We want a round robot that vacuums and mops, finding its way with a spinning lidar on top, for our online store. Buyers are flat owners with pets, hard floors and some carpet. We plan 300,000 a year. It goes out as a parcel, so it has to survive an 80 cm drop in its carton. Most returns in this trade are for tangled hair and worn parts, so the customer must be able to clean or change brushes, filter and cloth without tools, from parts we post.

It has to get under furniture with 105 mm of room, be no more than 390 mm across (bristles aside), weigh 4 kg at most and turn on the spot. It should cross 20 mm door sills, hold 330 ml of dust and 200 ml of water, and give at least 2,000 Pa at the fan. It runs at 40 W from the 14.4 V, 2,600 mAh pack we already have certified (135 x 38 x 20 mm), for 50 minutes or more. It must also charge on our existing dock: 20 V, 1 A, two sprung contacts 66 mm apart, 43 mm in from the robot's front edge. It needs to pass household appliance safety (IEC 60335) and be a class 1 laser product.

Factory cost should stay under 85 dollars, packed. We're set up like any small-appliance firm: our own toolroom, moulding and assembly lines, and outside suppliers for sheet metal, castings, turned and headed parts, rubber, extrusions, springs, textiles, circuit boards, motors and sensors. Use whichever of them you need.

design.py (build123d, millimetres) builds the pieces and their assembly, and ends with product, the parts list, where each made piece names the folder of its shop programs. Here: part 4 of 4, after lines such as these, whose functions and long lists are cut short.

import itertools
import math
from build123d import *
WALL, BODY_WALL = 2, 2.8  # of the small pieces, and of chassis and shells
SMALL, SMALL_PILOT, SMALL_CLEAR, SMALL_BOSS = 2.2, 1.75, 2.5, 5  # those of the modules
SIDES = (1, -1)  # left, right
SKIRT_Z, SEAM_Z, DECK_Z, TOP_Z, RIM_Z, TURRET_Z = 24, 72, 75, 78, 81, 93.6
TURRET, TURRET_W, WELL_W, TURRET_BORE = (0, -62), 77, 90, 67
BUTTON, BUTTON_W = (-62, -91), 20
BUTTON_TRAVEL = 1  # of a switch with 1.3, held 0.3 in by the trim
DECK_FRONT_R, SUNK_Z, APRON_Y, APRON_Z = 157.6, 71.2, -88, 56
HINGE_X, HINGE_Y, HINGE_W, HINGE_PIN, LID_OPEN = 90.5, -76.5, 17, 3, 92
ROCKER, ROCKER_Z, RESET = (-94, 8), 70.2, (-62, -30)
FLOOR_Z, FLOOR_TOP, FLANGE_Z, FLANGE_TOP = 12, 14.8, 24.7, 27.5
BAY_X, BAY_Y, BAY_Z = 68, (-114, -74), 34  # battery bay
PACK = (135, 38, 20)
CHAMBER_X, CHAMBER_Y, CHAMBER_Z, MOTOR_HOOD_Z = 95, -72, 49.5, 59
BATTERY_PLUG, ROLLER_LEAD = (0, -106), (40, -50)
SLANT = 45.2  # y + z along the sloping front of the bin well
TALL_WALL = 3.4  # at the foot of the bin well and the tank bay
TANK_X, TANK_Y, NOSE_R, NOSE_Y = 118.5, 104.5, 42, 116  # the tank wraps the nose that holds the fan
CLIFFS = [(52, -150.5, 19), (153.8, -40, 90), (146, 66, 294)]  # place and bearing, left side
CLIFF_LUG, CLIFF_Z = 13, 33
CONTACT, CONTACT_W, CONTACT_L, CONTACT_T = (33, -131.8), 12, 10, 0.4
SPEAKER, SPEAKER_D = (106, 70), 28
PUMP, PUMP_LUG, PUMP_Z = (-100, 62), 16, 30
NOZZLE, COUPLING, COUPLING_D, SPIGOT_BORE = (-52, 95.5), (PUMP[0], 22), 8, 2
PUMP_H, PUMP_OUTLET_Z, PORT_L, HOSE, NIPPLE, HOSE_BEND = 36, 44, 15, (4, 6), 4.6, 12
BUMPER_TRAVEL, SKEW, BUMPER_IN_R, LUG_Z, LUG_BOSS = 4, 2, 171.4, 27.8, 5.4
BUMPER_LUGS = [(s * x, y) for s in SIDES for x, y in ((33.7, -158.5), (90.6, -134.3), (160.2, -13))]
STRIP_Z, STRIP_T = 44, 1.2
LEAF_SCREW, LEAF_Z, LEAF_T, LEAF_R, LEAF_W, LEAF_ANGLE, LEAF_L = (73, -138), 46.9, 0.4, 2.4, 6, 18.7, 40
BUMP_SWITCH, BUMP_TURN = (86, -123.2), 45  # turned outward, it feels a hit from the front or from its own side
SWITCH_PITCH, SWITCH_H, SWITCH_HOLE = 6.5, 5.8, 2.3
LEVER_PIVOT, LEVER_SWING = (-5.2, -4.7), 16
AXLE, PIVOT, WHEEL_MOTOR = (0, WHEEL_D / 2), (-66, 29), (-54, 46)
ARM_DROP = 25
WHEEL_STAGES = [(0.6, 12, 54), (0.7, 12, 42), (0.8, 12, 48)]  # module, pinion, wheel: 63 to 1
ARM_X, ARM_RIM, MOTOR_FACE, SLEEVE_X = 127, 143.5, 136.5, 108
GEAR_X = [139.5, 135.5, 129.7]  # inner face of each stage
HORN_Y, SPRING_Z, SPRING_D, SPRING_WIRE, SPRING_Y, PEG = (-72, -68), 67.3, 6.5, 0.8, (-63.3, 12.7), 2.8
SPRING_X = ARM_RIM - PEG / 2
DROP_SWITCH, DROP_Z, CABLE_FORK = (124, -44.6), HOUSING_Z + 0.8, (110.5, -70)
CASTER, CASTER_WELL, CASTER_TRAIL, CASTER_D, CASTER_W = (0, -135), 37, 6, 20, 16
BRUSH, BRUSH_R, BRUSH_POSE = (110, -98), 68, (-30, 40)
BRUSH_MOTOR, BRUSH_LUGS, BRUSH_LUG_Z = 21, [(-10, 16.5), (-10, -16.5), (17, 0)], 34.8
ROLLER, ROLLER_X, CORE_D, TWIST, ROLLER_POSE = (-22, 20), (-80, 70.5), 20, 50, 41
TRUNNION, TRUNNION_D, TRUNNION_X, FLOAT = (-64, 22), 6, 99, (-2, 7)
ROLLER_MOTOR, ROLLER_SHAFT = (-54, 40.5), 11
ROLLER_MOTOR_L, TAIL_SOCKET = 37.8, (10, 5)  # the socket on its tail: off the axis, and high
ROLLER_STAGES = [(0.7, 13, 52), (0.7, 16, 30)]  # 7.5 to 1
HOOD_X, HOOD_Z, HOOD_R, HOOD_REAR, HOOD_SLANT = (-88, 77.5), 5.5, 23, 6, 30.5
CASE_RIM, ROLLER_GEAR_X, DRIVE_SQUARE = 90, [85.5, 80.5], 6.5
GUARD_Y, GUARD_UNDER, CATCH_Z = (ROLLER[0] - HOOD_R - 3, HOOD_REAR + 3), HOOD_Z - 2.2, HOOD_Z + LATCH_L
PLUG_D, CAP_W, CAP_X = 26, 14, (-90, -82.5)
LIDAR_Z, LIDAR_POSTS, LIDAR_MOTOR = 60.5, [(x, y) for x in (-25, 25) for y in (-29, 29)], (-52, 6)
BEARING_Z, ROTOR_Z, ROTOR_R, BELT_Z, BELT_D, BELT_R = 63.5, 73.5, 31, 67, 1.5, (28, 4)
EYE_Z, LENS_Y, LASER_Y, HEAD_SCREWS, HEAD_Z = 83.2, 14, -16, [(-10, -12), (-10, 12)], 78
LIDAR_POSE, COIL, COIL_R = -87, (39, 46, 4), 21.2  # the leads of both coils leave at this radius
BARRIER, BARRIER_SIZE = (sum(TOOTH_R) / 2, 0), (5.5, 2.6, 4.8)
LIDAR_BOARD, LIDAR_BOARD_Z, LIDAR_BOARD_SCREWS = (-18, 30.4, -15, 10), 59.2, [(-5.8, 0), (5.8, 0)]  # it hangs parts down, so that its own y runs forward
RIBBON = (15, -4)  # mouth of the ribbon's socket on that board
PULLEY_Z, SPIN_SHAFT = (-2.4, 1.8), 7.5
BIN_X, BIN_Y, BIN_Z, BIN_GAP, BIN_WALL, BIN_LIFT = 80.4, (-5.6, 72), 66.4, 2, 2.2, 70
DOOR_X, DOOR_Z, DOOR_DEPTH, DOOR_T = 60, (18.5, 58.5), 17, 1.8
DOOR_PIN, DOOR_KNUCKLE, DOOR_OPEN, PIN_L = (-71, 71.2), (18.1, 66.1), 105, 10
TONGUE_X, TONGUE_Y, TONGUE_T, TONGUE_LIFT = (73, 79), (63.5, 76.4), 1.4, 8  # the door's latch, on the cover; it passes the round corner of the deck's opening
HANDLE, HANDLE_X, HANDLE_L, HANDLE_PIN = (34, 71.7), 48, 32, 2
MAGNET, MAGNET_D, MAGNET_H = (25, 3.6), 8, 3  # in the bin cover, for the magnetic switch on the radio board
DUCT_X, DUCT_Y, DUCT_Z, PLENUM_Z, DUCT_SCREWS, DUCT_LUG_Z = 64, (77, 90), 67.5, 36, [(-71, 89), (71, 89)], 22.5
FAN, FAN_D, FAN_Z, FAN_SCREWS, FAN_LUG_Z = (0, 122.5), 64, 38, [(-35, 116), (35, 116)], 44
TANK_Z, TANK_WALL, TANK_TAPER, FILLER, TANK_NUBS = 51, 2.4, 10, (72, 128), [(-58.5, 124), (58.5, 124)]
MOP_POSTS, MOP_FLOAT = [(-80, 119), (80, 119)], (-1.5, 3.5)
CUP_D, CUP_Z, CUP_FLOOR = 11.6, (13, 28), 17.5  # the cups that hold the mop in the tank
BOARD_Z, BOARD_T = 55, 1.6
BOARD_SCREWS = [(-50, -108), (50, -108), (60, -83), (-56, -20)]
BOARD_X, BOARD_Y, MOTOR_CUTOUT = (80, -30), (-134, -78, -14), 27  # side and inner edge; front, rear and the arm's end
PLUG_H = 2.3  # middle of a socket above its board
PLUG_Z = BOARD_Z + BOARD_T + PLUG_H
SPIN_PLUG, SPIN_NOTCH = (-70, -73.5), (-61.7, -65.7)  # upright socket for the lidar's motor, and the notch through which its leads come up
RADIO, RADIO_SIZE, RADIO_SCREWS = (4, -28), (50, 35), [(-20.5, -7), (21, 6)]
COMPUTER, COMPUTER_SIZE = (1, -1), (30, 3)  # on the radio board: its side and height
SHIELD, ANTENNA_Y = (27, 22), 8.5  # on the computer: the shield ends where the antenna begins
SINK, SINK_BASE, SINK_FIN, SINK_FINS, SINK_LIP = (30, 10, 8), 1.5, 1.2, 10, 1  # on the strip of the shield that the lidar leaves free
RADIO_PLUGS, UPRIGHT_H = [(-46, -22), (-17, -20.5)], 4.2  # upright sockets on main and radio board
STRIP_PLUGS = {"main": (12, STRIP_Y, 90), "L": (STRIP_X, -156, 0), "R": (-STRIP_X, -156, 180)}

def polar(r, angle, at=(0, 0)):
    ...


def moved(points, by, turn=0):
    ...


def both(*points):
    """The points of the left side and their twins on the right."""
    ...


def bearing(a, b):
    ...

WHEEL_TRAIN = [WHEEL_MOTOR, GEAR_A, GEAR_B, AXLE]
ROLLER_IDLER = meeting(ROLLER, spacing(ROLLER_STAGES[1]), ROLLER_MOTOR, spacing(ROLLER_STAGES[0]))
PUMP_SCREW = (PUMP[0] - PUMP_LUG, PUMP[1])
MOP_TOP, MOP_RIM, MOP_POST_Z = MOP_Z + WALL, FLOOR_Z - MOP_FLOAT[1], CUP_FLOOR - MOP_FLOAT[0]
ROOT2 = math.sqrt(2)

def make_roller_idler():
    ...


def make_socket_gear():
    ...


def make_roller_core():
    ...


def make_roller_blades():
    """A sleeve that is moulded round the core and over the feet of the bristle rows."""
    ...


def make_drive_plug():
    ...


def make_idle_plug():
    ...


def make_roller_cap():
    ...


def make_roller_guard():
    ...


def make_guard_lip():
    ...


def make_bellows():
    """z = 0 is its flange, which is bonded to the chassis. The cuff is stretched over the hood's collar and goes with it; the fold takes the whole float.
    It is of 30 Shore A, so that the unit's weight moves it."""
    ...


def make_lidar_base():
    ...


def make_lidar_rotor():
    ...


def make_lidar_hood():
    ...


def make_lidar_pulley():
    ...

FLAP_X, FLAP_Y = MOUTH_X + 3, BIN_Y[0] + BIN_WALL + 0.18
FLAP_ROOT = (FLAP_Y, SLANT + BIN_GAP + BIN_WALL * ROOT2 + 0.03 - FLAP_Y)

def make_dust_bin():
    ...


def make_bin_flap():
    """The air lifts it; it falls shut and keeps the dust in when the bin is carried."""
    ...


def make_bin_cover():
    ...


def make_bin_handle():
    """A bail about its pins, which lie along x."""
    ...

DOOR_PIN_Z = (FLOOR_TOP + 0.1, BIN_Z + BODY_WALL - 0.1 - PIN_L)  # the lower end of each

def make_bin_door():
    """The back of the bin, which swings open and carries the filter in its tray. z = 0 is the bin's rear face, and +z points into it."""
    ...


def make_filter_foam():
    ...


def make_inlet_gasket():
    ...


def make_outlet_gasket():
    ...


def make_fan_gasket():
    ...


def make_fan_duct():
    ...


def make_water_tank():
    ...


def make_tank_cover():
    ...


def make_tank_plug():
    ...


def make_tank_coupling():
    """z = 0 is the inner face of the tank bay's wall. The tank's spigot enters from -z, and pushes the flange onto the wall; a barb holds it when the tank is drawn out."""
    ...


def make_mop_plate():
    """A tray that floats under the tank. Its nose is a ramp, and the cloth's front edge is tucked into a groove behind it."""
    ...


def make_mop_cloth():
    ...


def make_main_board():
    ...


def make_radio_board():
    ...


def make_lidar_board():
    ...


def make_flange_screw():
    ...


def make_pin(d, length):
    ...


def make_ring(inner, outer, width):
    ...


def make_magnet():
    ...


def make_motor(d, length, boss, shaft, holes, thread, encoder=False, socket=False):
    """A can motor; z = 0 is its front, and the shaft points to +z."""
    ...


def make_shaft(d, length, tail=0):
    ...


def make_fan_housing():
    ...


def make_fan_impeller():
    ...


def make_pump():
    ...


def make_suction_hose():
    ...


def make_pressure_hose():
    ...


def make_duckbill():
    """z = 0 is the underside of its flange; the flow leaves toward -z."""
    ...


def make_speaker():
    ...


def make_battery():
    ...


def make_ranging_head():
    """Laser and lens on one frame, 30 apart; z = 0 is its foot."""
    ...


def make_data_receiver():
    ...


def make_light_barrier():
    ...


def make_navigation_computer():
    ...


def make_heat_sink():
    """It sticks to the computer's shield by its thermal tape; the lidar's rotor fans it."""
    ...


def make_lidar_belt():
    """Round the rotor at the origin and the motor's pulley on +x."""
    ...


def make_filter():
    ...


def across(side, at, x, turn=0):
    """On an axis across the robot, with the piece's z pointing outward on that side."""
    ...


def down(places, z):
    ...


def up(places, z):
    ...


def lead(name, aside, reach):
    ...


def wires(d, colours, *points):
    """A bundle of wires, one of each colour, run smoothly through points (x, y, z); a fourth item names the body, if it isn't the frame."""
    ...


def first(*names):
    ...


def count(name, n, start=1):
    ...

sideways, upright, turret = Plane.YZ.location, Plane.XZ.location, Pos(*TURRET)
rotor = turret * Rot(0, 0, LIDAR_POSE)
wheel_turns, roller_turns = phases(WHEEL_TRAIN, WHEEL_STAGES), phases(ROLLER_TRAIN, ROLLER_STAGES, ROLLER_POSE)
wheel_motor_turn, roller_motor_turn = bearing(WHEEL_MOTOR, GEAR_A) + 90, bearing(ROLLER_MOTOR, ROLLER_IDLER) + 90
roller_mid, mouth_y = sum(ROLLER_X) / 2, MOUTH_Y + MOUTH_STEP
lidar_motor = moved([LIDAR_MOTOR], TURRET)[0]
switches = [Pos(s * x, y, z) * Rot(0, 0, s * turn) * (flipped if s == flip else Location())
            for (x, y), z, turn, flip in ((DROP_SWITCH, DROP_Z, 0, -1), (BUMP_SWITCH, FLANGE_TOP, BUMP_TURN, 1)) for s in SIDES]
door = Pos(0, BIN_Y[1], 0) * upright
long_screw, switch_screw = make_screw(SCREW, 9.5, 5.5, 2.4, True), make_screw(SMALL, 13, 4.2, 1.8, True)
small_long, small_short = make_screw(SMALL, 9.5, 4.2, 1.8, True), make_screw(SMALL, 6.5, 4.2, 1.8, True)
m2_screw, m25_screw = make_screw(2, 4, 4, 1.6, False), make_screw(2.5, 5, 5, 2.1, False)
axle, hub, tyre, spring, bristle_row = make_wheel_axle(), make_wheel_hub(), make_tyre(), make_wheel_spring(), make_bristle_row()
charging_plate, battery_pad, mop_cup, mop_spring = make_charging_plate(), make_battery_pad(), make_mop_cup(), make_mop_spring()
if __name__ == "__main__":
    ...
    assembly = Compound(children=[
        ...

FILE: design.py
        across(1, ROLLER_IDLER, ROLLER_GEAR_X[0], roller_turns[1]) * make_roller_idler(),  # Roller idler-1
        across(1, ROLLER_IDLER, CASE_RIM - 16.2) * make_pin(3, 18),  # Idler pin-1
        across(1, ROLLER, ROLLER_GEAR_X[1], roller_turns[2]) * make_socket_gear(),  # Socket gear-1
        across(1, ROLLER, HOOD_X[1] + WALL - 5) * make_ring(12, 14.9, 5),  # Roller bearing inner-1
        across(1, ROLLER, HOOD_X[1] + WALL - 5) * make_ring(15, 21, 5),  # Roller bearing outer-1
        across(1, ROLLER, roller_mid, ROLLER_POSE) * make_roller_core(),  # Roller core-1
        across(1, ROLLER, roller_mid, ROLLER_POSE) * make_roller_blades(),  # Roller blades-1
        *[across(1, ROLLER, roller_mid, ROLLER_POSE + a) * bristle_row for a in (90, 270)],  # Bristle row
        across(1, ROLLER, ROLLER_X[1], ROLLER_POSE) * make_drive_plug(),  # Drive plug-1
        across(-1, ROLLER, -ROLLER_X[0], ROLLER_POSE) * make_idle_plug(),  # Idle plug-1
        across(-1, ROLLER, -ROLLER_X[0] - 7.5) * make_pin(3, 15),  # Roller pin-1
        across(-1, ROLLER, -CAP_X[1]) * make_roller_cap(),  # Roller cap-1
        across(-1, ROLLER, -CAP_X[1]) * make_ring(3.05, 6, 4),  # Roller bush-1
        Location() * make_roller_guard(),  # Roller guard-1
        Pos(0, 0, GUARD_UNDER) * make_guard_lip(),  # Guard lip-1
        Pos(0, mouth_y, SLANT - BODY_WALL * ROOT2 - mouth_y) * Rot(135, 0, 0) * make_bellows(),  # Bellows-1
        turret * make_lidar_base(),  # Lidar base-1
        *[turret * p * small_short for p in down(LIDAR_POSTS, LIDAR_Z + WALL)],  # Lidar screw
        Pos(*TURRET, LIDAR_BOARD_Z) * Rot(180, 0, 0) * make_lidar_board(),  # Lidar board-1
        *[turret * p * small_short for p in up(LIDAR_BOARD_SCREWS, LIDAR_BOARD_Z - BOARD_T)],  # Lidar board screw
        Pos(*TURRET, LIDAR_BOARD_Z) * make_data_receiver(),  # Data receiver-1
        turret * Pos(*BARRIER, LIDAR_BOARD_Z) * make_light_barrier(),  # Light barrier-1
        Pos(*lidar_motor, LIDAR_Z) * Rot(0, 0, 90) * make_motor(24.4, 12.3, (6, 1.2), 2, 17, 2),  # Lidar motor-1
        Pos(*lidar_motor, LIDAR_Z) * make_shaft(2, SPIN_SHAFT),  # Lidar motor shaft-1
        *[p * m2_screw for p in down(moved([(0, 8.5), (0, -8.5)], lidar_motor), LIDAR_Z + WALL)],  # Lidar motor screw
        Pos(*lidar_motor, BELT_Z) * make_lidar_pulley(),  # Lidar pulley-1
        Pos(*TURRET, BELT_Z) * Rot(0, 0, bearing((0, 0), LIDAR_MOTOR)) * make_lidar_belt(),  # Lidar belt-1
        Pos(*TURRET, BEARING_Z) * make_ring(20, 23.8, 7),  # Lidar bearing inner-1
        Pos(*TURRET, BEARING_Z) * make_ring(23.9, 32, 7),  # Lidar bearing outer-1
        Pos(*TURRET, LIDAR_Z + WALL) * make_ring(*COIL),  # Fixed coil-1
        Pos(*TURRET, ROTOR_Z - WALL - COIL[2]) * make_ring(*COIL),  # Turning coil-1
        rotor * make_lidar_rotor(),  # Lidar rotor-1
        rotor * Pos(0, 0, HEAD_Z) * make_ranging_head(),  # Ranging head-1
        *[rotor * p * small_short for p in down(HEAD_SCREWS, HEAD_Z + 1.8)],  # Head screw
        rotor * make_lidar_hood(),  # Lidar hood-1
        Location() * make_dust_bin(),  # Dust bin-1
        Location() * make_bin_cover(),  # Bin cover-1
        Location() * make_bin_flap(),  # Bin flap-1
        Pos(*MAGNET, BIN_Z - 2.5) * make_magnet(),  # Bin magnet-1
        Pos(0, *HANDLE) * make_bin_handle(),  # Bin handle-1
        *[across(s, HANDLE, HANDLE_X - 5.8) * make_pin(HANDLE_PIN, PIN_L) for s in SIDES],  # Handle pin
        door * make_bin_door(),  # Bin door-1
        *[Pos(*DOOR_PIN, z) * make_pin(HANDLE_PIN, PIN_L) for z in DOOR_PIN_Z],  # Door pin
        door * Pos(0, 0, DOOR_DEPTH - 5.5) * make_filter_foam(),  # Filter foam-1
        door * Pos(0, 0, DOOR_DEPTH - 18.5) * make_filter(),  # Filter-1
        Pos(0, mouth_y + 0.7, SLANT - mouth_y - 0.7) * Rot(-45, 0, 0) * make_inlet_gasket(),  # Inlet gasket-1
        Pos(0, DUCT_Y[0], 0) * upright * make_outlet_gasket(),  # Outlet gasket-1
        Location() * make_fan_duct(),  # Fan duct-1
        *[p * long_screw for p in down(DUCT_SCREWS, DUCT_LUG_Z + WALL)],  # Duct screw
        Pos(*FAN, PLENUM_Z) * make_fan_gasket(),  # Fan gasket-1
        Pos(*FAN, FAN_Z) * make_fan_housing(),  # Fan housing-1
        Pos(*FAN, FAN_Z) * make_fan_impeller(),  # Fan impeller-1
        *[p * small_short for p in down(FAN_SCREWS, FAN_LUG_Z + WALL)],  # Fan screw
        Location() * make_water_tank(),  # Water tank-1
        Location() * make_tank_cover(),  # Tank cover-1
        Pos(*FILLER, TANK_Z + BODY_WALL + 3) * make_tank_plug(),  # Tank plug-1
        Pos(COUPLING[0], TANK_Y - 0.5 - TALL_WALL, COUPLING[1]) * upright * make_tank_coupling(),  # Tank coupling-1
        Pos(COUPLING[0], TANK_Y + TANK_WALL + 0.3, COUPLING[1]) * Rot(-90, 0, 0) * make_duckbill(),  # Water valve-1
        Pos(*FILLER, TANK_Z + BODY_WALL + 5) * make_duckbill(),  # Air valve-1
        *[p * make_magnet() for p in down(MOP_POSTS, CUP_Z[1])],  # Tank magnet
        *[p * make_magnet() for p in down(MOP_POSTS, CUP_Z[1] - MAGNET_H)],  # Mop magnet
        Location() * make_mop_plate(),  # Mop plate-1
        *[Pos(*at) * mop_cup for at in MOP_POSTS],  # Mop cup
        *[p * mop_spring for p in down(MOP_POSTS, MOP_TOP)],  # Mop spring
        *[p * make_flange_screw() for p in down(MOP_POSTS, MOP_POST_Z)],  # Mop screw
        Location() * make_mop_cloth(),  # Mop cloth-1
        Pos(*PUMP, FLOOR_TOP) * make_pump(),  # Pump-1
        Pos(*PUMP_SCREW, PUMP_Z + WALL) * long_screw,  # Pump screw-1
        Location() * make_suction_hose(),  # Suction hose-1
        Location() * make_pressure_hose(),  # Pressure hose-1
        Pos(*SPEAKER, FLOOR_TOP) * make_speaker(),  # Speaker-1
        Pos(0, sum(BAY_Y) / 2, FLOOR_Z) * make_battery(),  # Battery-1
        *[p * battery_pad for p in down(both((50, sum(BAY_Y) / 2)), FLOOR_Z + PACK[2])],  # Battery pad
        Pos(0, 0, BOARD_Z) * make_main_board(),  # Main board-1
        *[p * small_short for p in down(BOARD_SCREWS, BOARD_Z + BOARD_T)],  # Board screw
        Pos(*RADIO, BOARD_Z) * make_radio_board(),  # Radio board-1
        Pos(*RADIO, BOARD_Z + BOARD_T) * Pos(*COMPUTER) * make_navigation_computer(),  # Navigation computer-1
        Pos(*RADIO, BOARD_Z + BOARD_T) * Pos(*COMPUTER) * Pos(0, ANTENNA_Y - SINK[1] / 2, COMPUTER_SIZE[1]) * make_heat_sink(),  # Heat sink-1
        *[p * small_short for p in down(moved(RADIO_SCREWS, RADIO), BOARD_Z + BOARD_T)],  # Radio screw
    ])

    PINK, WHITE, BLACK = "#f2c3c8 plastic", "#f7f7f7 plastic", "black plastic"
    made = {
        ("PC-ABS", PINK): ["Top shell", "Side wall", "Turret guard", "Bumper", "Bumper crown"],
        ("PC-ABS", WHITE): ["Lid", "Front trim", "Turret cap"],
        ("PC", WHITE): ["Button", "Hinge arm", "Mop cup"],
        ("PC", "#141416 plastic"): ["Dark band"],  # a dye that passes infrared
        ("PC", "clear"): ["Dust bin", "Bin cover"],
        ("ABS V0", BLACK): ["Chassis", "Bottom cover"],
        ("ABS", BLACK): ["Bumper arc", "Left wheel arm", "Right wheel arm", "Left arm cover", "Right arm cover", "Wheel hub", "Left wheel housing",
                         "Right wheel housing", "Roller core", "Drive plug", "Idle plug", "Lidar base", "Lidar rotor", "Lidar hood", "Fan duct"],
        ("ABS", "grey plastic"): ["Roller guard", "Bin handle", "Bin door", "Mop plate"],
        ("ABS", "#c9ccd2 plastic"): ["Water tank", "Tank cover"],
        ("PA6-GF30", BLACK): ["Roller hood", "Roller end", "Roller gearcase", "Gearcase cover"],
        ("acetal (POM)", BLACK): ["Hinge plate", "Caster fork", "Roller cap", "Lidar pulley"],
        ("acetal (POM)", WHITE): ["Wheel pinion", "Second gear", "Roller pinion", "Socket gear"],
        ("PA6", "#e6e0c8 plastic"): ["First gear", "Axle gear", "Roller idler"],
        ("PA6", BLACK): ["Caster roller"],
        ("TPU", "black rubber"): ["Tyre", "Side brush"],
        ("TPU", "#e08a1e rubber"): ["Roller blades"],
        ("rubber EPDM", "black rubber"): ["Trim socket", "Guard lip", "Bellows", "Bin flap"],
        ("silicone", "grey rubber"): ["Tank plug", "Tank coupling"],
        ("foam", "dark grey foam"): ["Filter foam", "Inlet gasket", "Outlet gasket", "Fan gasket", "Battery pad"],
        ("fabric", "#8fb4d8 fabric"): ["Mop cloth"],
        ("stainless spring steel 301", "stainless steel"): ["Left bumper spring", "Right bumper spring"],
        ("stainless steel 304", "stainless steel"): ["Wheel spring", "Mop spring"],
        ("mild steel S235", "zinc steel"): ["Counterweight"],
        ("cold-heading steel C10C", "nickel"): ["Caster stem", "Wheel axle"],
        ("brass C260", "nickel"): ["Charging plate"],
        ("FR4", "green"): ["Main board", "Radio board", "Lidar board", "Sensor strip"],
    }
    pieces = {name: {"folder": name.lower().replace(" ", "_"), "material": material, "finish": finish} for (material, finish), names in made.items() for name in names}
    standard = {
        "TAPPING 2.9x9.5": ["Shell screw", "Cover screw", "Housing screw", "Gearmotor screw", "Duct screw", "Pump screw"],
        "TAPPING 2.9x22": ["Weight screw"], "TAPPING 2.2x13": ["Switch screw"],
        "TAPPING 2.2x9.5": ["Arc screw"],
        "TAPPING 2.2x6.5": ["Side wall screw", "Hinge screw", "Guard screw", "Sensor screw", "Spring screw", "Cliff screw", "Arm screw", "Gearcase screw", "Lidar screw", "Head screw", "Fan screw",
                            "Board screw", "Radio screw", "Lidar board screw"],
        "ISO7045 M2x4": ["Wheel motor screw", "Lidar motor screw"], "ISO7045 M2.5x5": ["Roller motor screw"],  # with a locking patch
        "ISO2338 2x20": ["Gear pin"], "ISO2338 4x45": ["Pivot pin"],
        "ISO2338 3x18": ["Idler pin"], "DIN6799 3.2": ["Caster clip"], "MAGNET 8x3": ["Bin magnet", "Tank magnet", "Mop magnet"],
        "BEARING 6801": ["Roller bearing inner", "Roller bearing outer"], "BEARING 6804": ["Lidar bearing inner", "Lidar bearing outer"],
    }
    pieces |= {name: {"bought": size} for size, names in standard.items() for name in names}
    units = {
        "brushed DC motor 370, 12 V, 6000 rpm, 1.1 A stall, with knurled shaft and two-channel Hall encoder": [("Wheel motor", "steel", "zinc steel", 54), ("Wheel motor shaft", "steel", "steel", 2.5)],
        "brushed DC motor 385, 14.4 V, 9500 rpm, 3 A stall, with knurled shaft and socket": [("Roller motor", "steel", "zinc steel", 75.2), ("Roller motor shaft", "steel", "steel", 0.5)],
        "brushed DC motor 300, 5 V, 3000 rpm, 0.3 A stall, with knurled shaft": [("Lidar motor", "steel", "zinc steel", 21.6), ("Lidar motor shaft", "steel", "steel", 0.3)],
        "DC gear motor 12 V 1.5 W, 50:1, 150 rpm": [("Brush gearmotor", "ABS", BLACK, 50), ("Brush shaft", "acetal", "#9ac23a plastic", 2)],
        "brushless blower motor 14.4 V 25 W, 17000 rpm, 2300 Pa, with impeller and driver": [("Fan housing", "PBT", BLACK, 130), ("Fan impeller", "PC", "grey plastic", 20)],
        "diaphragm water pump 5 V 1 W with check valves": [("Pump", "PP", WHITE, 35)],
        "silicone hose 4 x 6, 28 long": [("Suction hose", "silicone", "clear", 0.5)],
        "silicone hose 4 x 6, 90 long": [("Pressure hose", "silicone", "clear", 1.6)],
        "silicone duckbill valve 2 mm, opens at 2 kPa": [("Water valve", "silicone", "clear", 0.02)],
        "silicone duckbill valve 2 mm, opens at 0.5 kPa": [("Air valve", "silicone", "clear", 0.02)],
        "voice speaker 28 x 5, 8 ohm, 1 W": [("Speaker", "steel", "zinc steel", 6)],
        "lithium-ion pack 14.4 V 2600 mAh, four 18650 cells, with protection board and thermistor": [("Battery", "steel", "#1f6fd6 plastic", 215)],
        "infrared cliff sensor 3.3 V": [("Cliff sensor", "PC", "#30343a plastic", 2.5)],
        "infrared distance sensor 3.3 V": [("Wall sensor", "PC", "#30343a plastic", 2)],
        "subminiature microswitch with lever, 13 x 6, 3 A": [("Microswitch", "PBT", BLACK, 0.5), ("Switch lever", "stainless steel 301", "stainless steel", 0.1)],
        "long-travel tactile switch 6 x 6 x 7, 1.3 mm, 2 N": [("Start switch", "PA6", BLACK, 0.25), ("Start plunger", "PA6", BLACK, 0.05)],
        "mini rocker switch 10 x 15, 3 A": [("Main switch", "PA6", "red plastic", 2)],
        "laser triangulation ranging head 5 V, class 1, with rectifier and regulator for a 128 kHz coil, and optical data link": [("Ranging head", "zinc", "#6c6672 plastic", 38)],
        "power transfer coil 5 V 2 W, sending": [("Fixed coil", "copper", "copper", 9)],
        "power transfer coil 5 V 2 W, receiving": [("Turning coil", "copper", "copper", 9)],
        "infrared PIN photodiode 3 mm": [("Data receiver", "epoxy", "#1a1a24 plastic", 0.1)],
        "slotted photo-interrupter 5.5 x 2.6 x 4.8, 3 mm gap": [("Light barrier", "PPS", BLACK, 0.1)],
        "Linux computer module 30 x 30, 5 V 2.5 W, four cores, 256 MB RAM, 4 GB flash, with Wi-Fi and antenna": [("Navigation computer", "FR4", "nickel", 6)],
        "finned heat sink 30 x 10 x 8 for a 27 mm package, black anodised, 25 K/W, with thermal tape": [("Heat sink", "aluminium 6063", "black anodised aluminium", 3.4)],
        "round drive belt 1.5 mm, 70 Shore A, endless, 204 long": [("Lidar belt", "rubber EPDM", "black rubber", 0.45)],  # stretched 6 %, it pulls on the motor with 1 N
        "flange-head tapping screw 2.2 x 6.5": [("Mop screw", "stainless steel 304", "stainless steel", 0.4)],
        "knurled steel pin 3 x 24": [("Hinge pin", "steel", "zinc steel", 1.3)],
        "steel pin 3 x 28, knurled at one end": [("Caster axle", "steel", "zinc steel", 1.55)],
        "steel pin 3 x 15, knurled at one end": [("Roller pin", "steel", "zinc steel", 0.8)],
        "knurled steel pin 2 x 10": [("Handle pin", "steel", "zinc steel", 0.25)],
        "sintered bronze bush 5 x 9 x 8": [("Inner bush", "sintered bronze", "bronze", 2.3)],
        "sintered bronze bush 5 x 9 x 5": [("Outer bush", "sintered bronze", "bronze", 1.45)],
        "sintered bronze bush 3 x 6 x 4": [("Roller bush", "sintered bronze", "bronze", 0.55)],
        "tuft of nylon bristles, 33 long": [("Bristle tuft", "nylon bristles", "#2c2c30 plastic", 0.2)],
        "strip of nylon bristles on a T foot, 10 high": [("Bristle row", "nylon bristles", "dark grey plastic", 3)],
        "pleated HEPA filter 116 x 36 x 13": [("Filter", "paper", "white", 12)],
    }
    pieces |= {name: {"bought": unit, "material": material, "finish": finish, "grams": grams} for unit, parts in units.items() for name, material, finish, grams in parts}
    for name, thread, pitch, holes in (("Wheel motor", 2, 0.4, 17), ("Lidar motor", 2, 0.4, 17), ("Roller motor", 2.5, 0.45, 16)):
        pieces[name]["threads"] = [{"male": False, "d": thread, "pitch": pitch, "from": [s * holes / 2, 0, 0], "to": [s * holes / 2, 0, -3.8]} for s in SIDES]
    pieces["Door pin"] = dict(pieces["Handle pin"])
    pieces["Mop screw"]["threads"] = [{"male": True, "d": SMALL, "pitch": -0.8, "from": [0, 0, 0], "to": [0, 0, -6.5]}]
    for name in ("Left bumper spring", "Right bumper spring", "Lidar belt", "Suction hose", "Pressure hose"):
        pieces[name]["flexible"] = True
    pieces["Charging plate"]["set"] = True

    X, Y, Z = [1, 0, 0], [0, 1, 0], [0, 0, 1]
    ABOVE, BELOW, FRONT, REAR, LEFT, RIGHT = Z, [0, 0, -1], [0, -1, 0], Y, X, [-1, 0, 0]

    def hinge(name, on, at, axis, **more):
        return {"name": name, "type": "hinge", "on": on, "moves": name, "at": list(at), "axis": axis, **more}

    def put(what, way=None, travel=30, **more):
        return {"put": [what] if isinstance(what, str) else what, **({"from": way, "travel": travel} if way else {}), **more}

    def group(name, *steps):
        return {"group": name, "steps": list(steps)}

    bodies = {
        "frame": ["Chassis-1"],
        "lid": ["Lid-1", *count("Hinge arm", 2), *count("Hinge pin", 2)],
        "button": first("Button", "Start plunger"),
        "bumper": [*first("Bumper", "Bumper crown", "Dark band", "Bumper arc", "Sensor strip"), *count("Arc screw", 6), *count("Wall sensor", 2), *count("Sensor screw", 4)],
        "caster": first("Caster fork", "Caster stem", "Caster clip", "Caster axle"),
        "caster roller": ["Caster roller-1"],
        "roller float": [*first("Roller hood", "Roller end", "Roller gearcase", "Gearcase cover", "Roller motor", "Idler pin", "Roller bearing outer", "Roller cap", "Roller bush", "Roller guard", "Guard lip"),
                         *count("Gearcase screw", 3), *count("Roller motor screw", 2)],
        "roller": [*first("Roller core", "Roller blades", "Drive plug", "Idle plug", "Roller pin", "Socket gear", "Roller bearing inner"), *count("Bristle row", 2)],
        "roller idler": ["Roller idler-1"],
        "roller motor": first("Roller motor shaft", "Roller pinion"),
        "lidar": [*first("Lidar rotor", "Lidar hood", "Ranging head", "Turning coil", "Lidar bearing outer"), *count("Head screw", 2)],
        "lidar motor": first("Lidar motor shaft", "Lidar pulley"),
        "fan": ["Fan impeller-1"],
        "bin": first("Dust bin", "Bin flap", "Bin cover", "Bin magnet"),
        "bin door": [*first("Bin door", "Filter foam", "Filter"), *count("Door pin", 2)],
        "mop": [*first("Mop plate", "Mop cloth"), *count("Mop screw", 2)],
        "bin handle": ["Bin handle-1", *count("Handle pin", 2)],
    }
    joints = [
        hinge("lid", "frame", (HINGE_X, HINGE_Y, SUNK_Z), X, range=[0, LID_OPEN]),
        {"name": "button", "type": "slide", "on": "frame", "moves": "button", "at": [*BUTTON, 69], "axis": BELOW, "range": [0, BUTTON_TRAVEL], "holds_by": first("Start switch", "Start plunger")},
        # a hit from the side also moves it 2 sideways in its slots
        {"name": "bumper", "type": "slide", "on": "frame", "moves": "bumper", "at": [0, BUMPER_LUGS[0][1], FLANGE_Z + 1], "axis": Y, "range": [0, BUMPER_TRAVEL]},
        hinge("caster", "frame", (*CASTER, 40), Z),
        hinge("caster roller", "caster", (0, CASTER[1] + CASTER_TRAIL, CASTER_D / 2), X),
        hinge("roller float", "frame", (TRUNNION_X - 2, *TRUNNION), X, range=list(FLOAT), holds_by="load", lifted=True),
        hinge("roller", "roller float", (HOOD_X[1], *ROLLER), X),
        hinge("roller idler", "roller float", (ROLLER_GEAR_X[0], *ROLLER_IDLER), X),
        hinge("roller motor", "roller float", (HOOD_X[1], *ROLLER_MOTOR), X),
        hinge("lidar", "frame", (*TURRET, BEARING_Z + 3.5), Z),
        hinge("lidar motor", "frame", (*lidar_motor, LIDAR_Z), Z),
        hinge("fan", "frame", (*FAN, FAN_Z + 21), Z),
        {"name": "bin", "type": "slide", "on": "frame", "moves": "bin", "at": [0, HANDLE[0], 40], "axis": Z, "range": [0, BIN_LIFT], "comes_out": True, "holds_by": "hand", "after": {"lid": LID_OPEN}},
        hinge("bin handle", "bin", (HANDLE_X + 2, *HANDLE), RIGHT, range=[0, 180], after={"lid": LID_OPEN}),
        hinge("bin door", "bin", (*DOOR_PIN, DOOR_KNUCKLE[1]), Z, range=[0, DOOR_OPEN], after={"lid": LID_OPEN, "bin": BIN_LIFT, "door latch": TONGUE_LIFT}, holds_by=first("Bin cover", "Bin door")),
        {"name": "mop", "type": "slide", "on": "frame", "moves": "mop", "at": [*MOP_POSTS[1], CUP_FLOOR - 2], "axis": Z, "range": list(MOP_FLOAT), "holds_by": "load", "lifted": True},
    ]
    stops = [
        {"joint": "lid", "at": 0, "between": first("Lid", "Top shell")}, {"joint": "lid", "at": LID_OPEN, "between": first("Hinge arm", "Hinge plate")},
        {"joint": "button", "at": 0, "between": first("Button", "Front trim")}, {"joint": "button", "at": BUTTON_TRAVEL, "between": first("Start plunger", "Start switch")},
        *[{"joint": "bumper", "at": at, "between": first("Bumper arc", "Chassis")} for at in (0, BUMPER_TRAVEL)],
        {"joint": "roller float", "at": FLOAT[0], "between": first("Roller end", "Bottom cover")}, {"joint": "roller float", "at": FLOAT[1], "between": first("Roller end", "Chassis")},
        *[{"joint": "bin handle", "at": at, "between": first("Bin handle", "Bin cover")} for at in (0, 180)],
        {"joint": "bin", "at": 0, "between": first("Dust bin", "Chassis")},
        *[{"joint": "bin door", "at": at, "between": first("Bin door", "Dust bin")} for at in (0, DOOR_OPEN)],
        {"joint": "mop", "at": MOP_FLOAT[0], "between": first("Mop screw", "Mop cup")}, {"joint": "mop", "at": MOP_FLOAT[1], "between": first("Mop plate", "Chassis")},
    ]
    couples = [
        {"follows": "roller idler", "drive": "roller", "ratio": -ROLLER_STAGES[1][2] / ROLLER_STAGES[1][1], "between": first("Roller idler", "Socket gear")},
        {"follows": "roller motor", "drive": "roller idler", "ratio": -ROLLER_STAGES[0][2] / ROLLER_STAGES[0][1], "between": first("Roller pinion", "Roller idler")},
        {"follows": "lidar motor", "drive": "lidar", "between": first("Lidar pulley", "Lidar rotor"), "belt": "Lidar belt-1"},
    ]
    drives = [
        {"joint": "roller", "by": first("Roller motor", "Roller motor shaft"), "rated": 0.05, "peak": 0.15, "speed": 6600},
        {"joint": "lidar", "by": first("Lidar motor", "Lidar motor shaft"), "rated": 0.004, "peak": 0.015, "speed": 1800},
        {"joint": "fan", "by": first("Fan housing", "Fan impeller"), "rated": 0.01, "peak": 0.02, "speed": 102000},
    ]
    joins = [[f"{a}-1", f"{b}-1", how] for how, pairs in {
        "weld": [("Turret cap", "Turret guard"), ("Bumper crown", "Bumper"), ("Roller end", "Roller hood"), ("Roller gearcase", "Roller hood"), ("Bin cover", "Dust bin"), ("Tank cover", "Water tank")],
        "glue": [("Dark band", "Bumper"), ("Guard lip", "Roller guard"), ("Bellows", "Chassis"), ("Fixed coil", "Lidar base"), ("Turning coil", "Lidar rotor"), ("Inlet gasket", "Chassis"),
                 ("Outlet gasket", "Fan duct"), ("Fan gasket", "Fan duct"), ("Speaker", "Chassis"), ("Bin magnet", "Bin cover"), ("Lidar hood", "Lidar rotor"), ("Drive plug", "Roller core"), ("Idle plug", "Roller core"),
                 ("Roller bearing outer", "Roller gearcase"), ("Lidar bearing inner", "Lidar base"), ("Lidar bearing outer", "Lidar rotor"), ("Bin flap", "Dust bin"), ("Heat sink", "Navigation computer"),
                 ("Fan duct", "Chassis")],  # a bead of sealant round the duct's foot
        "press": [("Caster stem", "Caster fork"), ("Caster axle", "Caster fork"), ("Roller pinion", "Roller motor shaft"), ("Idler pin", "Roller gearcase"),
                  ("Roller bearing inner", "Socket gear"), ("Roller pin", "Idle plug"), ("Roller bush", "Roller cap"),
                  ("Lidar pulley", "Lidar motor shaft"),
                  ("Filter", "Bin door"), ("Tank plug", "Tank cover"), ("Water valve", "Water tank"), ("Air valve", "Tank plug"),
                  ("Suction hose", "Tank coupling"), ("Suction hose", "Pump"), ("Pressure hose", "Pump"), ("Pressure hose", "Chassis")],
        "snap": [("Roller guard", "Roller hood"), ("Water tank", "Chassis"), ("Main switch", "Top shell"), ("Tank coupling", "Chassis")],
        "overmould": [("Roller blades", "Roller core")],
        "solder": [("Start switch", "Main board"), ("Data receiver", "Lidar board"), ("Light barrier", "Lidar board"), ("Navigation computer", "Radio board")],
        "rests": [("Button", "Start plunger")],
        "sew": [("Mop cloth", "Mop plate")],  # hook-and-loop tape
    }.items() for a, b in pairs]
    joins += [[socket, other, "press"] for socket in count("Trim socket", 4) for other in first("Top shell", "Front trim")]
    springs, followers, modules = [], [], []
    for n, (s, side) in enumerate(zip(SIDES, ("left", "right")), 1):
        own = lambda *names: [f"{name}-{n}" for name in names]
        arm, cover, housing, leaf = first(*(f"{side.title()} {name}" for name in ("wheel arm", "arm cover", "wheel housing", "bumper spring")))
        pins, motor_screws, cover_screws = count("Gear pin", 2, 2 * n - 1), count("Wheel motor screw", 2, 2 * n - 1), count("Arm screw", 3, 3 * n - 2)
        tufts, out, inward = count("Bristle tuft", 2, 2 * n - 1), [s, 0, 0], [-s, 0, 0]
        train = [f"{side} {name}" for name in ("wheel motor", "first gear", "second gear", "wheel")]
        gears = own("Wheel pinion", "First gear", "Second gear", "Axle gear")
        bodies |= {
            f"{side} arm": [arm, cover, *own("Wheel motor", "Inner bush", "Outer bush"), *pins, *motor_screws, *cover_screws],
            train[0]: own("Wheel motor shaft", "Wheel pinion"), train[1]: own("First gear"), train[2]: own("Second gear"),
            train[3]: own("Wheel axle", "Axle gear", "Wheel hub", "Tyre"), f"{side} brush": [*own("Brush shaft", "Side brush"), *tufts],
        }
        joints += [hinge(f"{side} arm", "frame", (s * ARM_X, *PIVOT), RIGHT, range=[0, ARM_DROP], lifted=True), hinge(f"{side} brush", "frame", (s * BRUSH[0], BRUSH[1], FLANGE_TOP + 3), Z)]
        joints += [hinge(name, f"{side} arm", (s * x, *at), X) for name, at, x in zip(train, WHEEL_TRAIN, (MOTOR_FACE, *GEAR_X[:2], ARM_X))]
        stops += [{"joint": f"{side} arm", "at": at, "between": [arm, housing]} for at in (0, ARM_DROP)]
        couples += [{"follows": train[k], "drive": train[k + 1], "ratio": -WHEEL_STAGES[k][2] / WHEEL_STAGES[k][1], "between": gears[k:k + 2]} for k in (2, 1, 0)]
        drives += [{"joint": train[3], "by": own("Wheel motor", "Wheel motor shaft"), "rated": 0.1, "peak": 0.63, "speed": 330},
                   {"joint": f"{side} brush", "by": own("Brush gearmotor", "Brush shaft"), "rated": 0.03, "peak": 0.08, "speed": 900}]
        pressed = [("Wheel pinion", "Wheel motor shaft"), ("Axle gear", "Wheel axle"), ("Wheel hub", "Wheel axle"), ("Hinge pin", "Hinge arm")]
        joins += [[*own(a, b), "press"] for a, b in pressed] + [[copy, arm, "press"] for copy in pins + own("Inner bush")] + [[*own("Side brush"), tuft, "overmould"] for tuft in tufts]
        joins += [[*own("Outer bush"), cover, "press"], [*own("Tyre", "Wheel hub"), "overmould"], [*own("Side brush", "Brush shaft"), "snap"], [*own("Door pin"), "Bin door-1", "press"],
                  [*own("Hinge arm"), "Lid-1", "weld"], [*own("Charging plate"), "Chassis-1", "stake"], [*own("Handle pin"), "Bin handle-1", "press"],
                  ["Roller blades-1", *own("Bristle row"), "overmould"], [*own("Battery pad"), "Battery-1", "glue"],
                  [*own("Tank magnet"), "Water tank-1", "glue"], [*own("Mop magnet", "Mop cup"), "glue"], [*own("Mop magnet", "Tank magnet"), "magnet"]]
        springs += [{"copy": f"Wheel spring-{n}", "from": [f"{side} arm", [s * SPRING_X, SPRING_Y[0], SPRING_Z]], "to": ["frame", [s * SPRING_X, SPRING_Y[1], SPRING_Z]]},
                    {"copy": f"Mop spring-{n}", "from": ["mop", [*MOP_POSTS[n - 1], MOP_TOP]], "to": ["frame", [*MOP_POSTS[n - 1], CUP_Z[0]]]},
                    {"copy": leaf, "from": ["frame", [s * LEAF_SCREW[0], LEAF_SCREW[1], LEAF_Z]], "to": ["bumper", [s * (BUMPER_LUGS[0][0] - 0.8), BUMPER_LUGS[0][1] + 2.6, LEAF_Z - LEAF_R - 1 - LEAF_W / 2]]}]
        for name, k, pusher in ((f"{side} drop lever", n, arm), (f"{side} bump lever", n + 2, "Bumper-1")):
            unit = [f"Switch lever-{k}", f"Microswitch-{k}"]
            bodies[name] = unit[:1]
            joints.append(hinge(name, "frame", (switches[k - 1] * Pos(*LEVER_PIVOT, SWITCH_H / 2)).position, [0, 0, s if k == n else -s], range=[0, LEVER_SWING], holds_by=unit))
            stops.append({"joint": name, "at": LEVER_SWING, "between": unit})
            followers.append({"joint": name, "between": [unit[0], pusher], "toward": -1})
        modules += [
            group(f"{side} axle", put(own("Wheel axle")), put(own("Axle gear"), out)),
            group(f"{side} cover", put(cover), put(own("Outer bush"), inward, 10)),
            group(f"{side} tyre", put(own("Wheel hub")), put(own("Tyre"), in_place="poured")),  # moulded over the hub
            group(f"{side} drive", put(arm), put(own("Inner bush") + pins, out), put(own("Wheel motor", "Wheel motor shaft"), inward), put(motor_screws, out, 15),
                  put(f"@{side} axle", out, 40), put(own("Wheel pinion"), out, 10), put(own("Second gear"), out, 20), put(own("First gear"), out, 20), put(f"@{side} cover", out, 15),
                  put(cover_screws, out, 10), put(f"@{side} tyre", inward), put(own("Pivot pin"), out, 50)),
            group(f"{side} brush", put(tufts), put(own("Side brush"), in_place="poured")),  # moulded over the tufts
        ]
    order = modules + [
        group("caster", put("Caster fork-1"), put("Caster stem-1", BELOW, 45), put("Caster roller-1", BELOW), put("Caster axle-1", LEFT, 40)),
        group("cap", put("Roller cap-1"), put("Roller bush-1", LEFT, 10)),
        group("roller", put("Roller core-1"), put("Bristle row-1", ABOVE), put("Bristle row-2", BELOW), put("Roller blades-1", in_place="poured"), put("Drive plug-1", LEFT, 15), put("Idle plug-1", RIGHT, 15),
              put("Roller pin-1", RIGHT, 15), put("@cap", RIGHT, 15)),  # the blades are moulded over core and bristles
        group("guard", put("Roller guard-1"), put("Guard lip-1", BELOW, 10)),
        group("roller unit", put("Roller hood-1"), put("Roller end-1", RIGHT, 10), put("Roller gearcase-1", LEFT, 10), put(first("Roller bearing inner", "Roller bearing outer"), LEFT, 20), put("Idler pin-1", LEFT, 20),
              put(first("Roller motor", "Roller motor shaft"), RIGHT, 20), put(count("Roller motor screw", 2), LEFT, 15), put("Socket gear-1", LEFT, 20), put("Roller pinion-1", LEFT, 10), put("Roller idler-1", LEFT, 15),
              put("Gearcase cover-1", LEFT, 10), put(count("Gearcase screw", 3), LEFT, 10)),
        group("rotor", put("Lidar rotor-1"), put(first("Lidar bearing inner", "Lidar bearing outer"), BELOW, 10), put("Turning coil-1", BELOW, 10), put("Ranging head-1", ABOVE, 10), put(count("Head screw", 2), ABOVE, 15),
              put("Lidar hood-1", ABOVE, 20)),
        group("lidar board", put("Lidar board-1"), put(first("Data receiver", "Light barrier"), ABOVE, 10)),
        group("radio board", put("Radio board-1"), put("Navigation computer-1", ABOVE, 10)),
        group("lidar", put("Lidar base-1"), put("@lidar board", BELOW, 15), put(count("Lidar board screw", 2), BELOW, 10),
              put(first("Lidar motor", "Lidar motor shaft"), BELOW, 15), put(count("Lidar motor screw", 2), ABOVE, 10), put("Lidar pulley-1", ABOVE, 10), put("Fixed coil-1", ABOVE, 10),
              put("@rotor", ABOVE, 15), put("Lidar belt-1", in_place="wound")),  # the belt is stretched over the hood
        group("board", put("Main board-1"), put(first("Start switch", "Start plunger"), ABOVE, 10)),
        group("shell", put("Top shell-1"), put(count("Trim socket", 4), BELOW, 10), put("Main switch-1", ABOVE, 20)),
        group("turret", put("Turret guard-1"), put("Turret cap-1", ABOVE, 10)),
        group("lid", put("Lid-1"), put(count("Hinge arm", 2), BELOW, 10), put("Hinge pin-1", LEFT), put("Hinge pin-2", RIGHT)),
        group("bumper", put("Bumper-1"), put("Dark band-1", FRONT, 170), put(["Sensor strip-1", *count("Wall sensor", 2)], ABOVE), put(count("Sensor screw", 4), ABOVE, 10), put("Bumper crown-1", ABOVE, 10)),
        group("battery", put("Battery-1"), put(count("Battery pad", 2), ABOVE, 5)),
        group("door", put("Bin door-1"), put("Filter foam-1", REAR, 20), put("Filter-1", REAR, 20)),
        group("tub", put("Dust bin-1"), put("Bin flap-1", ABOVE)),
        group("bin", put("Bin cover-1"), put("Bin magnet-1", BELOW, 10), put("@tub", BELOW, 10), put("Bin handle-1", ABOVE, 10), put("Handle pin-1", LEFT, 12), put("Handle pin-2", RIGHT, 12),
              put("@door", REAR, 25), put("Door pin-1", BELOW, 12), put("Door pin-2", ABOVE, 12)),
        group("duct", put("Fan duct-1"), put("Outlet gasket-1", FRONT, 5), put("Fan gasket-1", ABOVE, 5), put(first("Fan housing", "Fan impeller"), ABOVE, 35), put(count("Fan screw", 2), ABOVE, 25)),
        group("mop", put("Mop plate-1"), put(count("Mop spring", 2), ABOVE, 15), put(count("Mop cup", 2), ABOVE, 10), put(count("Mop screw", 2), ABOVE, 20), put(count("Mop magnet", 2), ABOVE, 10),
              put("Mop cloth-1", BELOW, 10)),
        group("tank", put("Water tank-1"), put("Water valve-1", REAR, 7), put(count("Tank magnet", 2), BELOW, 20), put("Tank cover-1", ABOVE, 10), put("Tank plug-1", ABOVE, 20), put("Air valve-1", ABOVE, 8),
              put("@mop", BELOW, 20)),
        put("Chassis-1"),
        put(count("Cliff sensor", 6), ABOVE, 50), put(count("Cliff screw", 6), ABOVE, 40), put(count("Charging plate", 2), BELOW, 10),
        put("@caster", BELOW, 45), put("Caster clip-1", RIGHT, 10), put("Bellows-1", [0, -1, -1], 15), put("Inlet gasket-1", [0, 1, 1], 10), put("Tank coupling-1", REAR, 12),
        put("Counterweight-1", ABOVE), put(count("Weight screw", 2), ABOVE),
        put("@left drive", ABOVE, 80), put("@right drive", ABOVE, 80),
        put(first("Left wheel housing", "Right wheel housing"), path=[[0, 0, 2.2], [0, -4, 0], [0, 0, 50]]), put(count("Housing screw", 6), ABOVE, 45),  # the pivot's cap goes in under the motor
        *[put([f"Microswitch-{n}", f"Switch lever-{n}"], ABOVE, 45) for n in range(1, 5)], put(count("Switch screw", 4), ABOVE, 45), put(count("Wheel spring", 2), ABOVE, 10),
        *[put([f"Brush gearmotor-{n}", f"Brush shaft-{n}"], ABOVE, 60) for n in (1, 2)], put(count("Gearmotor screw", 6), ABOVE, 40),
        put("@duct", ABOVE, 60), put(count("Duct screw", 2), ABOVE, 55), put(first("Pump", "Speaker"), ABOVE, 60), put("Pump screw-1", ABOVE, 45),
        put(first("Suction hose", "Pressure hose"), in_place="threaded"),  # bent and pushed on their nipples
        put(first("Left bumper spring", "Right bumper spring"), ABOVE), put(count("Spring screw", 2), ABOVE),

        put("@board", ABOVE), put(count("Board screw", 4), ABOVE, 20), put("@radio board", ABOVE), put(count("Radio screw", 2), ABOVE, 20), put("Heat sink-1", ABOVE, 15),
        put("@lidar", ABOVE), put(count("Lidar screw", 4), ABOVE),
        put(count("Side wall", 2), ABOVE, 50), put(count("Side wall screw", 4), ABOVE, 40), put("@shell", ABOVE, 40), put(count("Shell screw", 8), BELOW, 60),
        put("@turret", ABOVE), put(count("Guard screw", 4), ABOVE, 20), put("@lid", ABOVE, 40), put(count("Hinge plate", 2), ABOVE, 10), put(count("Hinge screw", 4), ABOVE, 10),
        put("Button-1", ABOVE, 20), put("Front trim-1", ABOVE), put("@bumper", FRONT, 180), put("Bumper arc-1", BELOW, 20), put(count("Arc screw", 6), BELOW, 20),
        put("@roller unit", BELOW, 60), put("@battery", BELOW), put("Bottom cover-1", BELOW, 20), put(count("Cover screw", 6), BELOW, 15),
        put("@roller", path=[[-4.7, 0, 0], [0, 0, -50]]), put("@guard", BELOW, 20), put("@left brush", BELOW, 20), put("@right brush", BELOW, 20), put("@tank", REAR, 120),
    ]
    order.insert(order.index(put("@lid", ABOVE, 40)), put("@bin", ABOVE, BIN_LIFT))

    # Rails   VBAT 14.4 V, 6.7 A with every motor at its limit: the pack, through an 8 A fuse and the 6 milliohm transistor that the rocker switch turns on. Off, it cuts all drives.
    #         DOCK 20 V, 1 A: the two charging plates. A BQ24650 charges the pack from it by itself, 0.8 A up to 16.8 V, between 0 and 45 C; it also wakes a flat pack, with the rocker on or off.
    #         5 V, 3 A: TPS5430, fed through diodes from VBAT or DOCK.   3.3 V, 1 A: AMS1117 from 5 V.
    # Loads   wheel motors     VBAT, 0.8 A each  DRV8870 bridges limit it, current read    wheel cable, 6 cores with the encoder's 3.3 V, ground and two channels
    #         roller motor     VBAT, 1.8 A       DRV8870 bridge limits it, current read    red and black wire, with a plug at each end
    #         side brushes     VBAT, 0.4 A each  AO3400, diode, PTC fuse, current read     brush cable, 2 cores
    #         fan              VBAT, 1.8 A       its own driver                            fan cable, 4 cores with speed command and pulse
    #         lidar motor      5 V, 0.3 A        AO3400 with flywheel diode                red and black wire
    #         pump             5 V, 0.2 A        AO3400 with flywheel diode                pump cable, 2 cores
    #         lidar board      5 V, 0.35 A       coil driver, data receiver, light barrier ribbon, 6 ways; 2 wires on to the fixed coil
    #         ranging head     5 V, 0.25 A       the turning coil, through its rectifier   2 wires on the rotor; its data go by light
    #         radio board      5 V, 0.5 A        navigation computer and bin switch        radio cable, 8 cores with the serial port and the ranges
    #         speaker          5 V, 1 W          PAM8302                                   speaker cable, 2 cores
    #         cliff sensors    3.3 V             analogue inputs                           sensor cables, 4 cores each
    #         drop and bump switches             digital inputs                            switch cables, 2 cores each
    #         sensor strip     3.3 V, 60 mA      analogue and beacon inputs                bumper cable, 8 cores, and on to both wall sensors
    PAIR, THREE, FOUR = "red black", "red yellow black", "red yellow white black"
    on_strip = lambda name, reach: (*polar(reach, STRIP_PLUGS[name][2], STRIP_PLUGS[name]), STRIP_Z + STRIP_T + PLUG_H, "bumper")
    # battery, lidar, bumper, roller motor and main switch each have a loop of slack, so that they can be plugged in before they are fitted
    battery_loop = [(-91, FLOOR_Z + PACK[2]), (-86, 39.2), (-72, 39.5), (-65.5, 45.5), (-72, 51.5), (-88, 51), (-94.5, 42), (-100, 35), (BATTERY_PLUG[1], 40.5), (BATTERY_PLUG[1], BOARD_Z - 9)]
    ribbon = [(BOARD_Y[1] - 2, PLUG_Z - 1.4), (BOARD_Y[1] + 1.5, PLUG_Z - 1.6), (-71, 52), (-67, 42), (-59, 39), (-52, 44), (-49.5, 52), (-53, 56.4), (TURRET[1] - RIBBON[1] - 1, LIDAR_BOARD_Z - BOARD_T - 1)]
    (main_x, main_y), (radio_x, radio_y), upright_z = *RADIO_PLUGS, BOARD_Z + BOARD_T + UPRIGHT_H
    EIGHT = f"{FOUR} green blue orange grey"
    harness = [
        *[wires(1.6, colour, *[(BATTERY_PLUG[0] + x, y, z) for y, z in battery_loop]) for x, colour in ((-3.96, "red"), (0, "black"), (3.96, "yellow"))],
        wires(0.7, EIGHT, *lead("strip", 0, 2), (21, -141.5, 55.5), (11, -143.5, 53.5), (-12, -143, 53), (-24, -140, 48), (-22, -136, 41.5), (-10, -142, 40.5), (3, -143.5, 42), on_strip("main", 4), on_strip("main", -1)),
        wires(0.7, EIGHT, (main_x, main_y, upright_z), (main_x, main_y, 63.6), (-43.5, -18.5, 66.6), (-37, -14, 65), (-31, -13, 60), (-25, -14, 64.5), (-20, -17.5, 66.8), (radio_x, radio_y, 63.6), (radio_x, radio_y, upright_z)),
        wires(0.6, PAIR, *[(TURRET[0] + x, TURRET[1], z) for x, z in ((-COIL_R, LIDAR_Z + WALL), (-COIL_R - 0.4, 60), (-25.5, 57), (-23, 55.3), (LIDAR_BOARD[0] + 1, LIDAR_BOARD_Z - BOARD_T - PLUG_H))]),
        *[wires(0.3, "white", *[(RIBBON[0] + 0.5 * k - 1.25, y, z) for y, z in ribbon]) for k in range(6)],
        wires(0.7, PAIR, *[(*polar(-r, LIDAR_POSE, TURRET), z, "lidar") for r, z in ((COIL_R, ROTOR_Z - WALL), (COIL_R, HEAD_Z - 2), (18, HEAD_Z + 0.9), (13.4, HEAD_Z + 0.9))]),
        wires(0.8, PAIR, *lead("speaker", 0, 5), (55, -61, 64), (72, -44, 63.6), (86, -29, 63.6), (97, -11, 60), (101.5, 10, 55), (101.8, 38, 48), (104, 58, 32), (SPEAKER[0], SPEAKER[1] - 3, FLOOR_TOP + 5)),
        wires(1.1, FOUR, *lead("fan", 0, 0), (-85.2, -19.5, 59.5), (-87.6, -6, 62), (-87, 8, 63), (-87, 38, 64), (-87, 80, 64), (-79, 93, 64), (-60, 95.5, 64.5), (-28, 97, 64.7), (-14, 103, 64.7), (-10, FAN[1] - 12, 64.7)),
        wires(0.8, PAIR, *lead("pump", 0, 7), (-100, -28, 58.5), (-101.8, 0, 57), (-101.8, 38, 57), (-101, 52, 57), (PUMP[0], PUMP[1] - 4, FLOOR_TOP + PUMP_H)),
    ]
    tail_x, tail = HOOD_X[1] - ROLLER_MOTOR_L - TAIL_SOCKET[1], polar(-TAIL_SOCKET[0], roller_motor_turn, ROLLER_MOTOR)
    harness.append(wires(1.3, PAIR, *lead("roller", 0, 4), (40, -64, 64.5), (40, -54, 65), (*ROLLER_LEAD, MOTOR_HOOD_Z + 1), (36.8, -55, 52), (36.6, -64, 44), (36.4, -64, 32), (30, -60, 22), (10, -62, 18), (-12, -64, 18),
                         (-22, -58, 22), (-12, -53, 28), (15, -54, 30), (tail_x - 6, *tail, "roller float"), (tail_x, *tail, "roller float")))
    encoder = polar(10, wheel_motor_turn, WHEEL_MOTOR)
    for s, side, colour in zip(SIDES, ("left", "right"), PAIR.split()):
        way = lambda *points: [(s * x, *rest) for x, *rest in points]
        arm, sensors = f"{side} arm", f"{side} sensors"
        round_the_front = lambda z: way((74, -131.8, z), (98, -114, z), (119, -88, z), (136, -80.5, z + 1), (147.5, -72, z + 1))
        harness += [
            # one wire of each pair
            wires(1.3, colour, *lead("dock", s, 3), *way((6, -145, 61), (16, -146, 63), (28, -142, 59), (32, -135.5, 44), (CONTACT[0], CONTACT[1], 33), (CONTACT[0], CONTACT[1] + 4, 24), (CONTACT[0], CONTACT[1] + 4, FLOOR_TOP + CONTACT_T))),
            wires(1, colour, (SPIN_PLUG[0] + s, SPIN_PLUG[1], PLUG_Z + 2), (-66.4 + s * 0.7, -70 - s * 0.5, 67), *[(SPIN_NOTCH[0] - 0.9 + s / 2, SPIN_NOTCH[1] - 0.9 - s / 2, z) for z in (61, 48)],
                  (-57 + 4 * s, -62 - s, 40.5), (lidar_motor[0] + s * 8.1, lidar_motor[1], 45.9)),
            wires(1, colour, *lead("switch", -1.25 * s, 6), (-94 + s, -22, 56), (-94 + s, -2, 54), (-94 + s, 8, 47), (-94 + s, 22, 38), (-94 + s, 28, 45), (-94 + s, 20, 51),
                  (ROCKER[0] + s, ROCKER[1] + 2.5 - 2.5 * s, ROCKER_Z - 14.8)),
            # the cables of this side
            wires(0.9, f"{FOUR} green blue", *lead(f"{side} wheel", -2 * s, 9), *way((104, -90, 61), (CABLE_FORK[0] - 0.8, -77, 65.2), (CABLE_FORK[0] - 0.8, -64, 65.2), (104, -51, 66), (101, -42.5, 61.5), (101, -43, 55, arm), (101.8, *encoder, arm))),
            wires(0.8, PAIR, *lead(f"{side} wheel", 6 * s, 9), *way((99, -85.5, 64), (107.5, -83, 67.6), (CABLE_FORK[0] + 1.1, -77, 67.4), (CABLE_FORK[0] + 1.1, -62, 67), (111, -36, 67), (117.3, -29.5, 67.2), (123.8, -35.5, 67.2),
                  (DROP_SWITCH[0], DROP_SWITCH[1] + 5, DROP_Z + SWITCH_H / 2))),
            wires(1, PAIR, *lead(f"{side} brush", 0, 7), *way((95, -104, 56.5), (BRUSH[0] - BRUSH_MOTOR + 7, BRUSH[1] + 1, BRUSH_LUG_Z + WALL + 12.3))),
            wires(0.7, FOUR, *lead(sensors, -2.4 * s, 3), *way((44, -141, 52), (46, -139.5, 40), (49, -142.5, 32.5), (*polar(3.4, CLIFFS[0][2] + 90, CLIFFS[0]), 32))),
            wires(0.8, PAIR, *lead(sensors, -0.8 * s, 2), *way((49, -142, 56.5), (57, -142, 53.5), (70, -136, 52), (80, -127, 49), (80.5, -118, 41), (*polar(4.4, BUMP_TURN + 90, BUMP_SWITCH), FLANGE_TOP + 3.2))),
            wires(0.7, FOUR, *lead(sensors, 0.8 * s, 1), *way((50, -141, 59.5), (59, -140.3, 61.5)), *round_the_front(63.8), *way((152.5, -60, 62), (154, -49, 50), (CLIFFS[1][0], CLIFFS[1][1] - 3, CLIFF_Z + WALL))),
            wires(0.7, FOUR, *lead(sensors, 2.4 * s, 0), *way((51.5, -139.5, 61.3), (60, -138.3, 64.2)), *round_the_front(65.4), *way((152, -40, 64), (151.9, 14, 55), (152, 42, 52), (149, 60, 45), (*CLIFFS[2][:2], CLIFF_Z + WALL))),
            wires(0.7, THREE, on_strip(side[0].upper(), -1), on_strip(side[0].upper(), 5), *way((64, -151, 48.5, "bumper"), (81, -141, 50, "bumper"), (95.6, -130.7, 49.3, "bumper"))),
        ]
    cables = [wire for bundle in harness for wire in bundle]
    product = {
        "name": "Lidar vacuuming and mopping robot", "yearly": 300000,
        "pieces": pieces, "bodies": bodies, "joins": joins, "joints": joints, "stops": stops, "couples": couples, "drives": drives,
        "springs": springs, "followers": followers, "bends": [["Bellows-1", "Roller hood-1"]], "cables": cables, "order": order,
        "limbs": [{"name": "bin flap", "of": "Bin flap-1", "box": [[-FLAP_X - 1, FLAP_Y + 1, FLOOR_TOP], [FLAP_X + 1, 20, FLAP_ROOT[1] + 0.5]], "at": [0, FLAP_Y + 1, FLAP_ROOT[1]], "axis": X, "range": [0, 45]},
                  {"name": "door latch", "of": "Bin cover-1", "box": [[TONGUE_X[0] - 0.3, TONGUE_Y[0], BIN_Z - 2], [TONGUE_X[1] + 1, TONGUE_Y[1] + 1, BIN_Z + 2]],
                   "at": [sum(TONGUE_X) / 2, TONGUE_Y[0], BIN_Z + TONGUE_T / 2], "axis": X, "range": [0, TONGUE_LIFT]}],
        "rolls": {"along": FRONT, "wheels": [["left wheel", "Tyre-1"], ["right wheel", "Tyre-2"], ["caster roller", "Caster roller-1"]]},
        "show": [
            {"move": {"button": BUTTON_TRAVEL}, "seconds": 0.2}, {"move": {"button": 0, "bin flap": 45}, "seconds": 0.2},
            {"move": {"roll": 450, "left brush": -1080, "right brush": 1080, "roller": 2880, "lidar": 1800, "fan": 7200}, "seconds": 3, "steady": True},
            {"move": {"bumper": BUMPER_TRAVEL, "roller float": FLOAT[1], "mop": MOP_FLOAT[1]}, "seconds": 0.3},
            {"move": {"bumper": 0, "roller float": 0, "mop": 0, "roll": 380, "lidar": 2160, "bin flap": 0}, "seconds": 0.6},
            {"move": {"lid": LID_OPEN}, "seconds": 0.8}, {"move": {"bin handle": 90}, "seconds": 0.4}, {"move": {"bin": BIN_LIFT}, "seconds": 0.6},
            {"move": {"door latch": TONGUE_LIFT}, "seconds": 0.2}, {"move": {"bin door": DOOR_OPEN}, "seconds": 0.6},
        ],
        "spec": {"size": [None, None, TURRET_Z], "grams": 3600, "volts": 14.4, "watts": 40},
    }
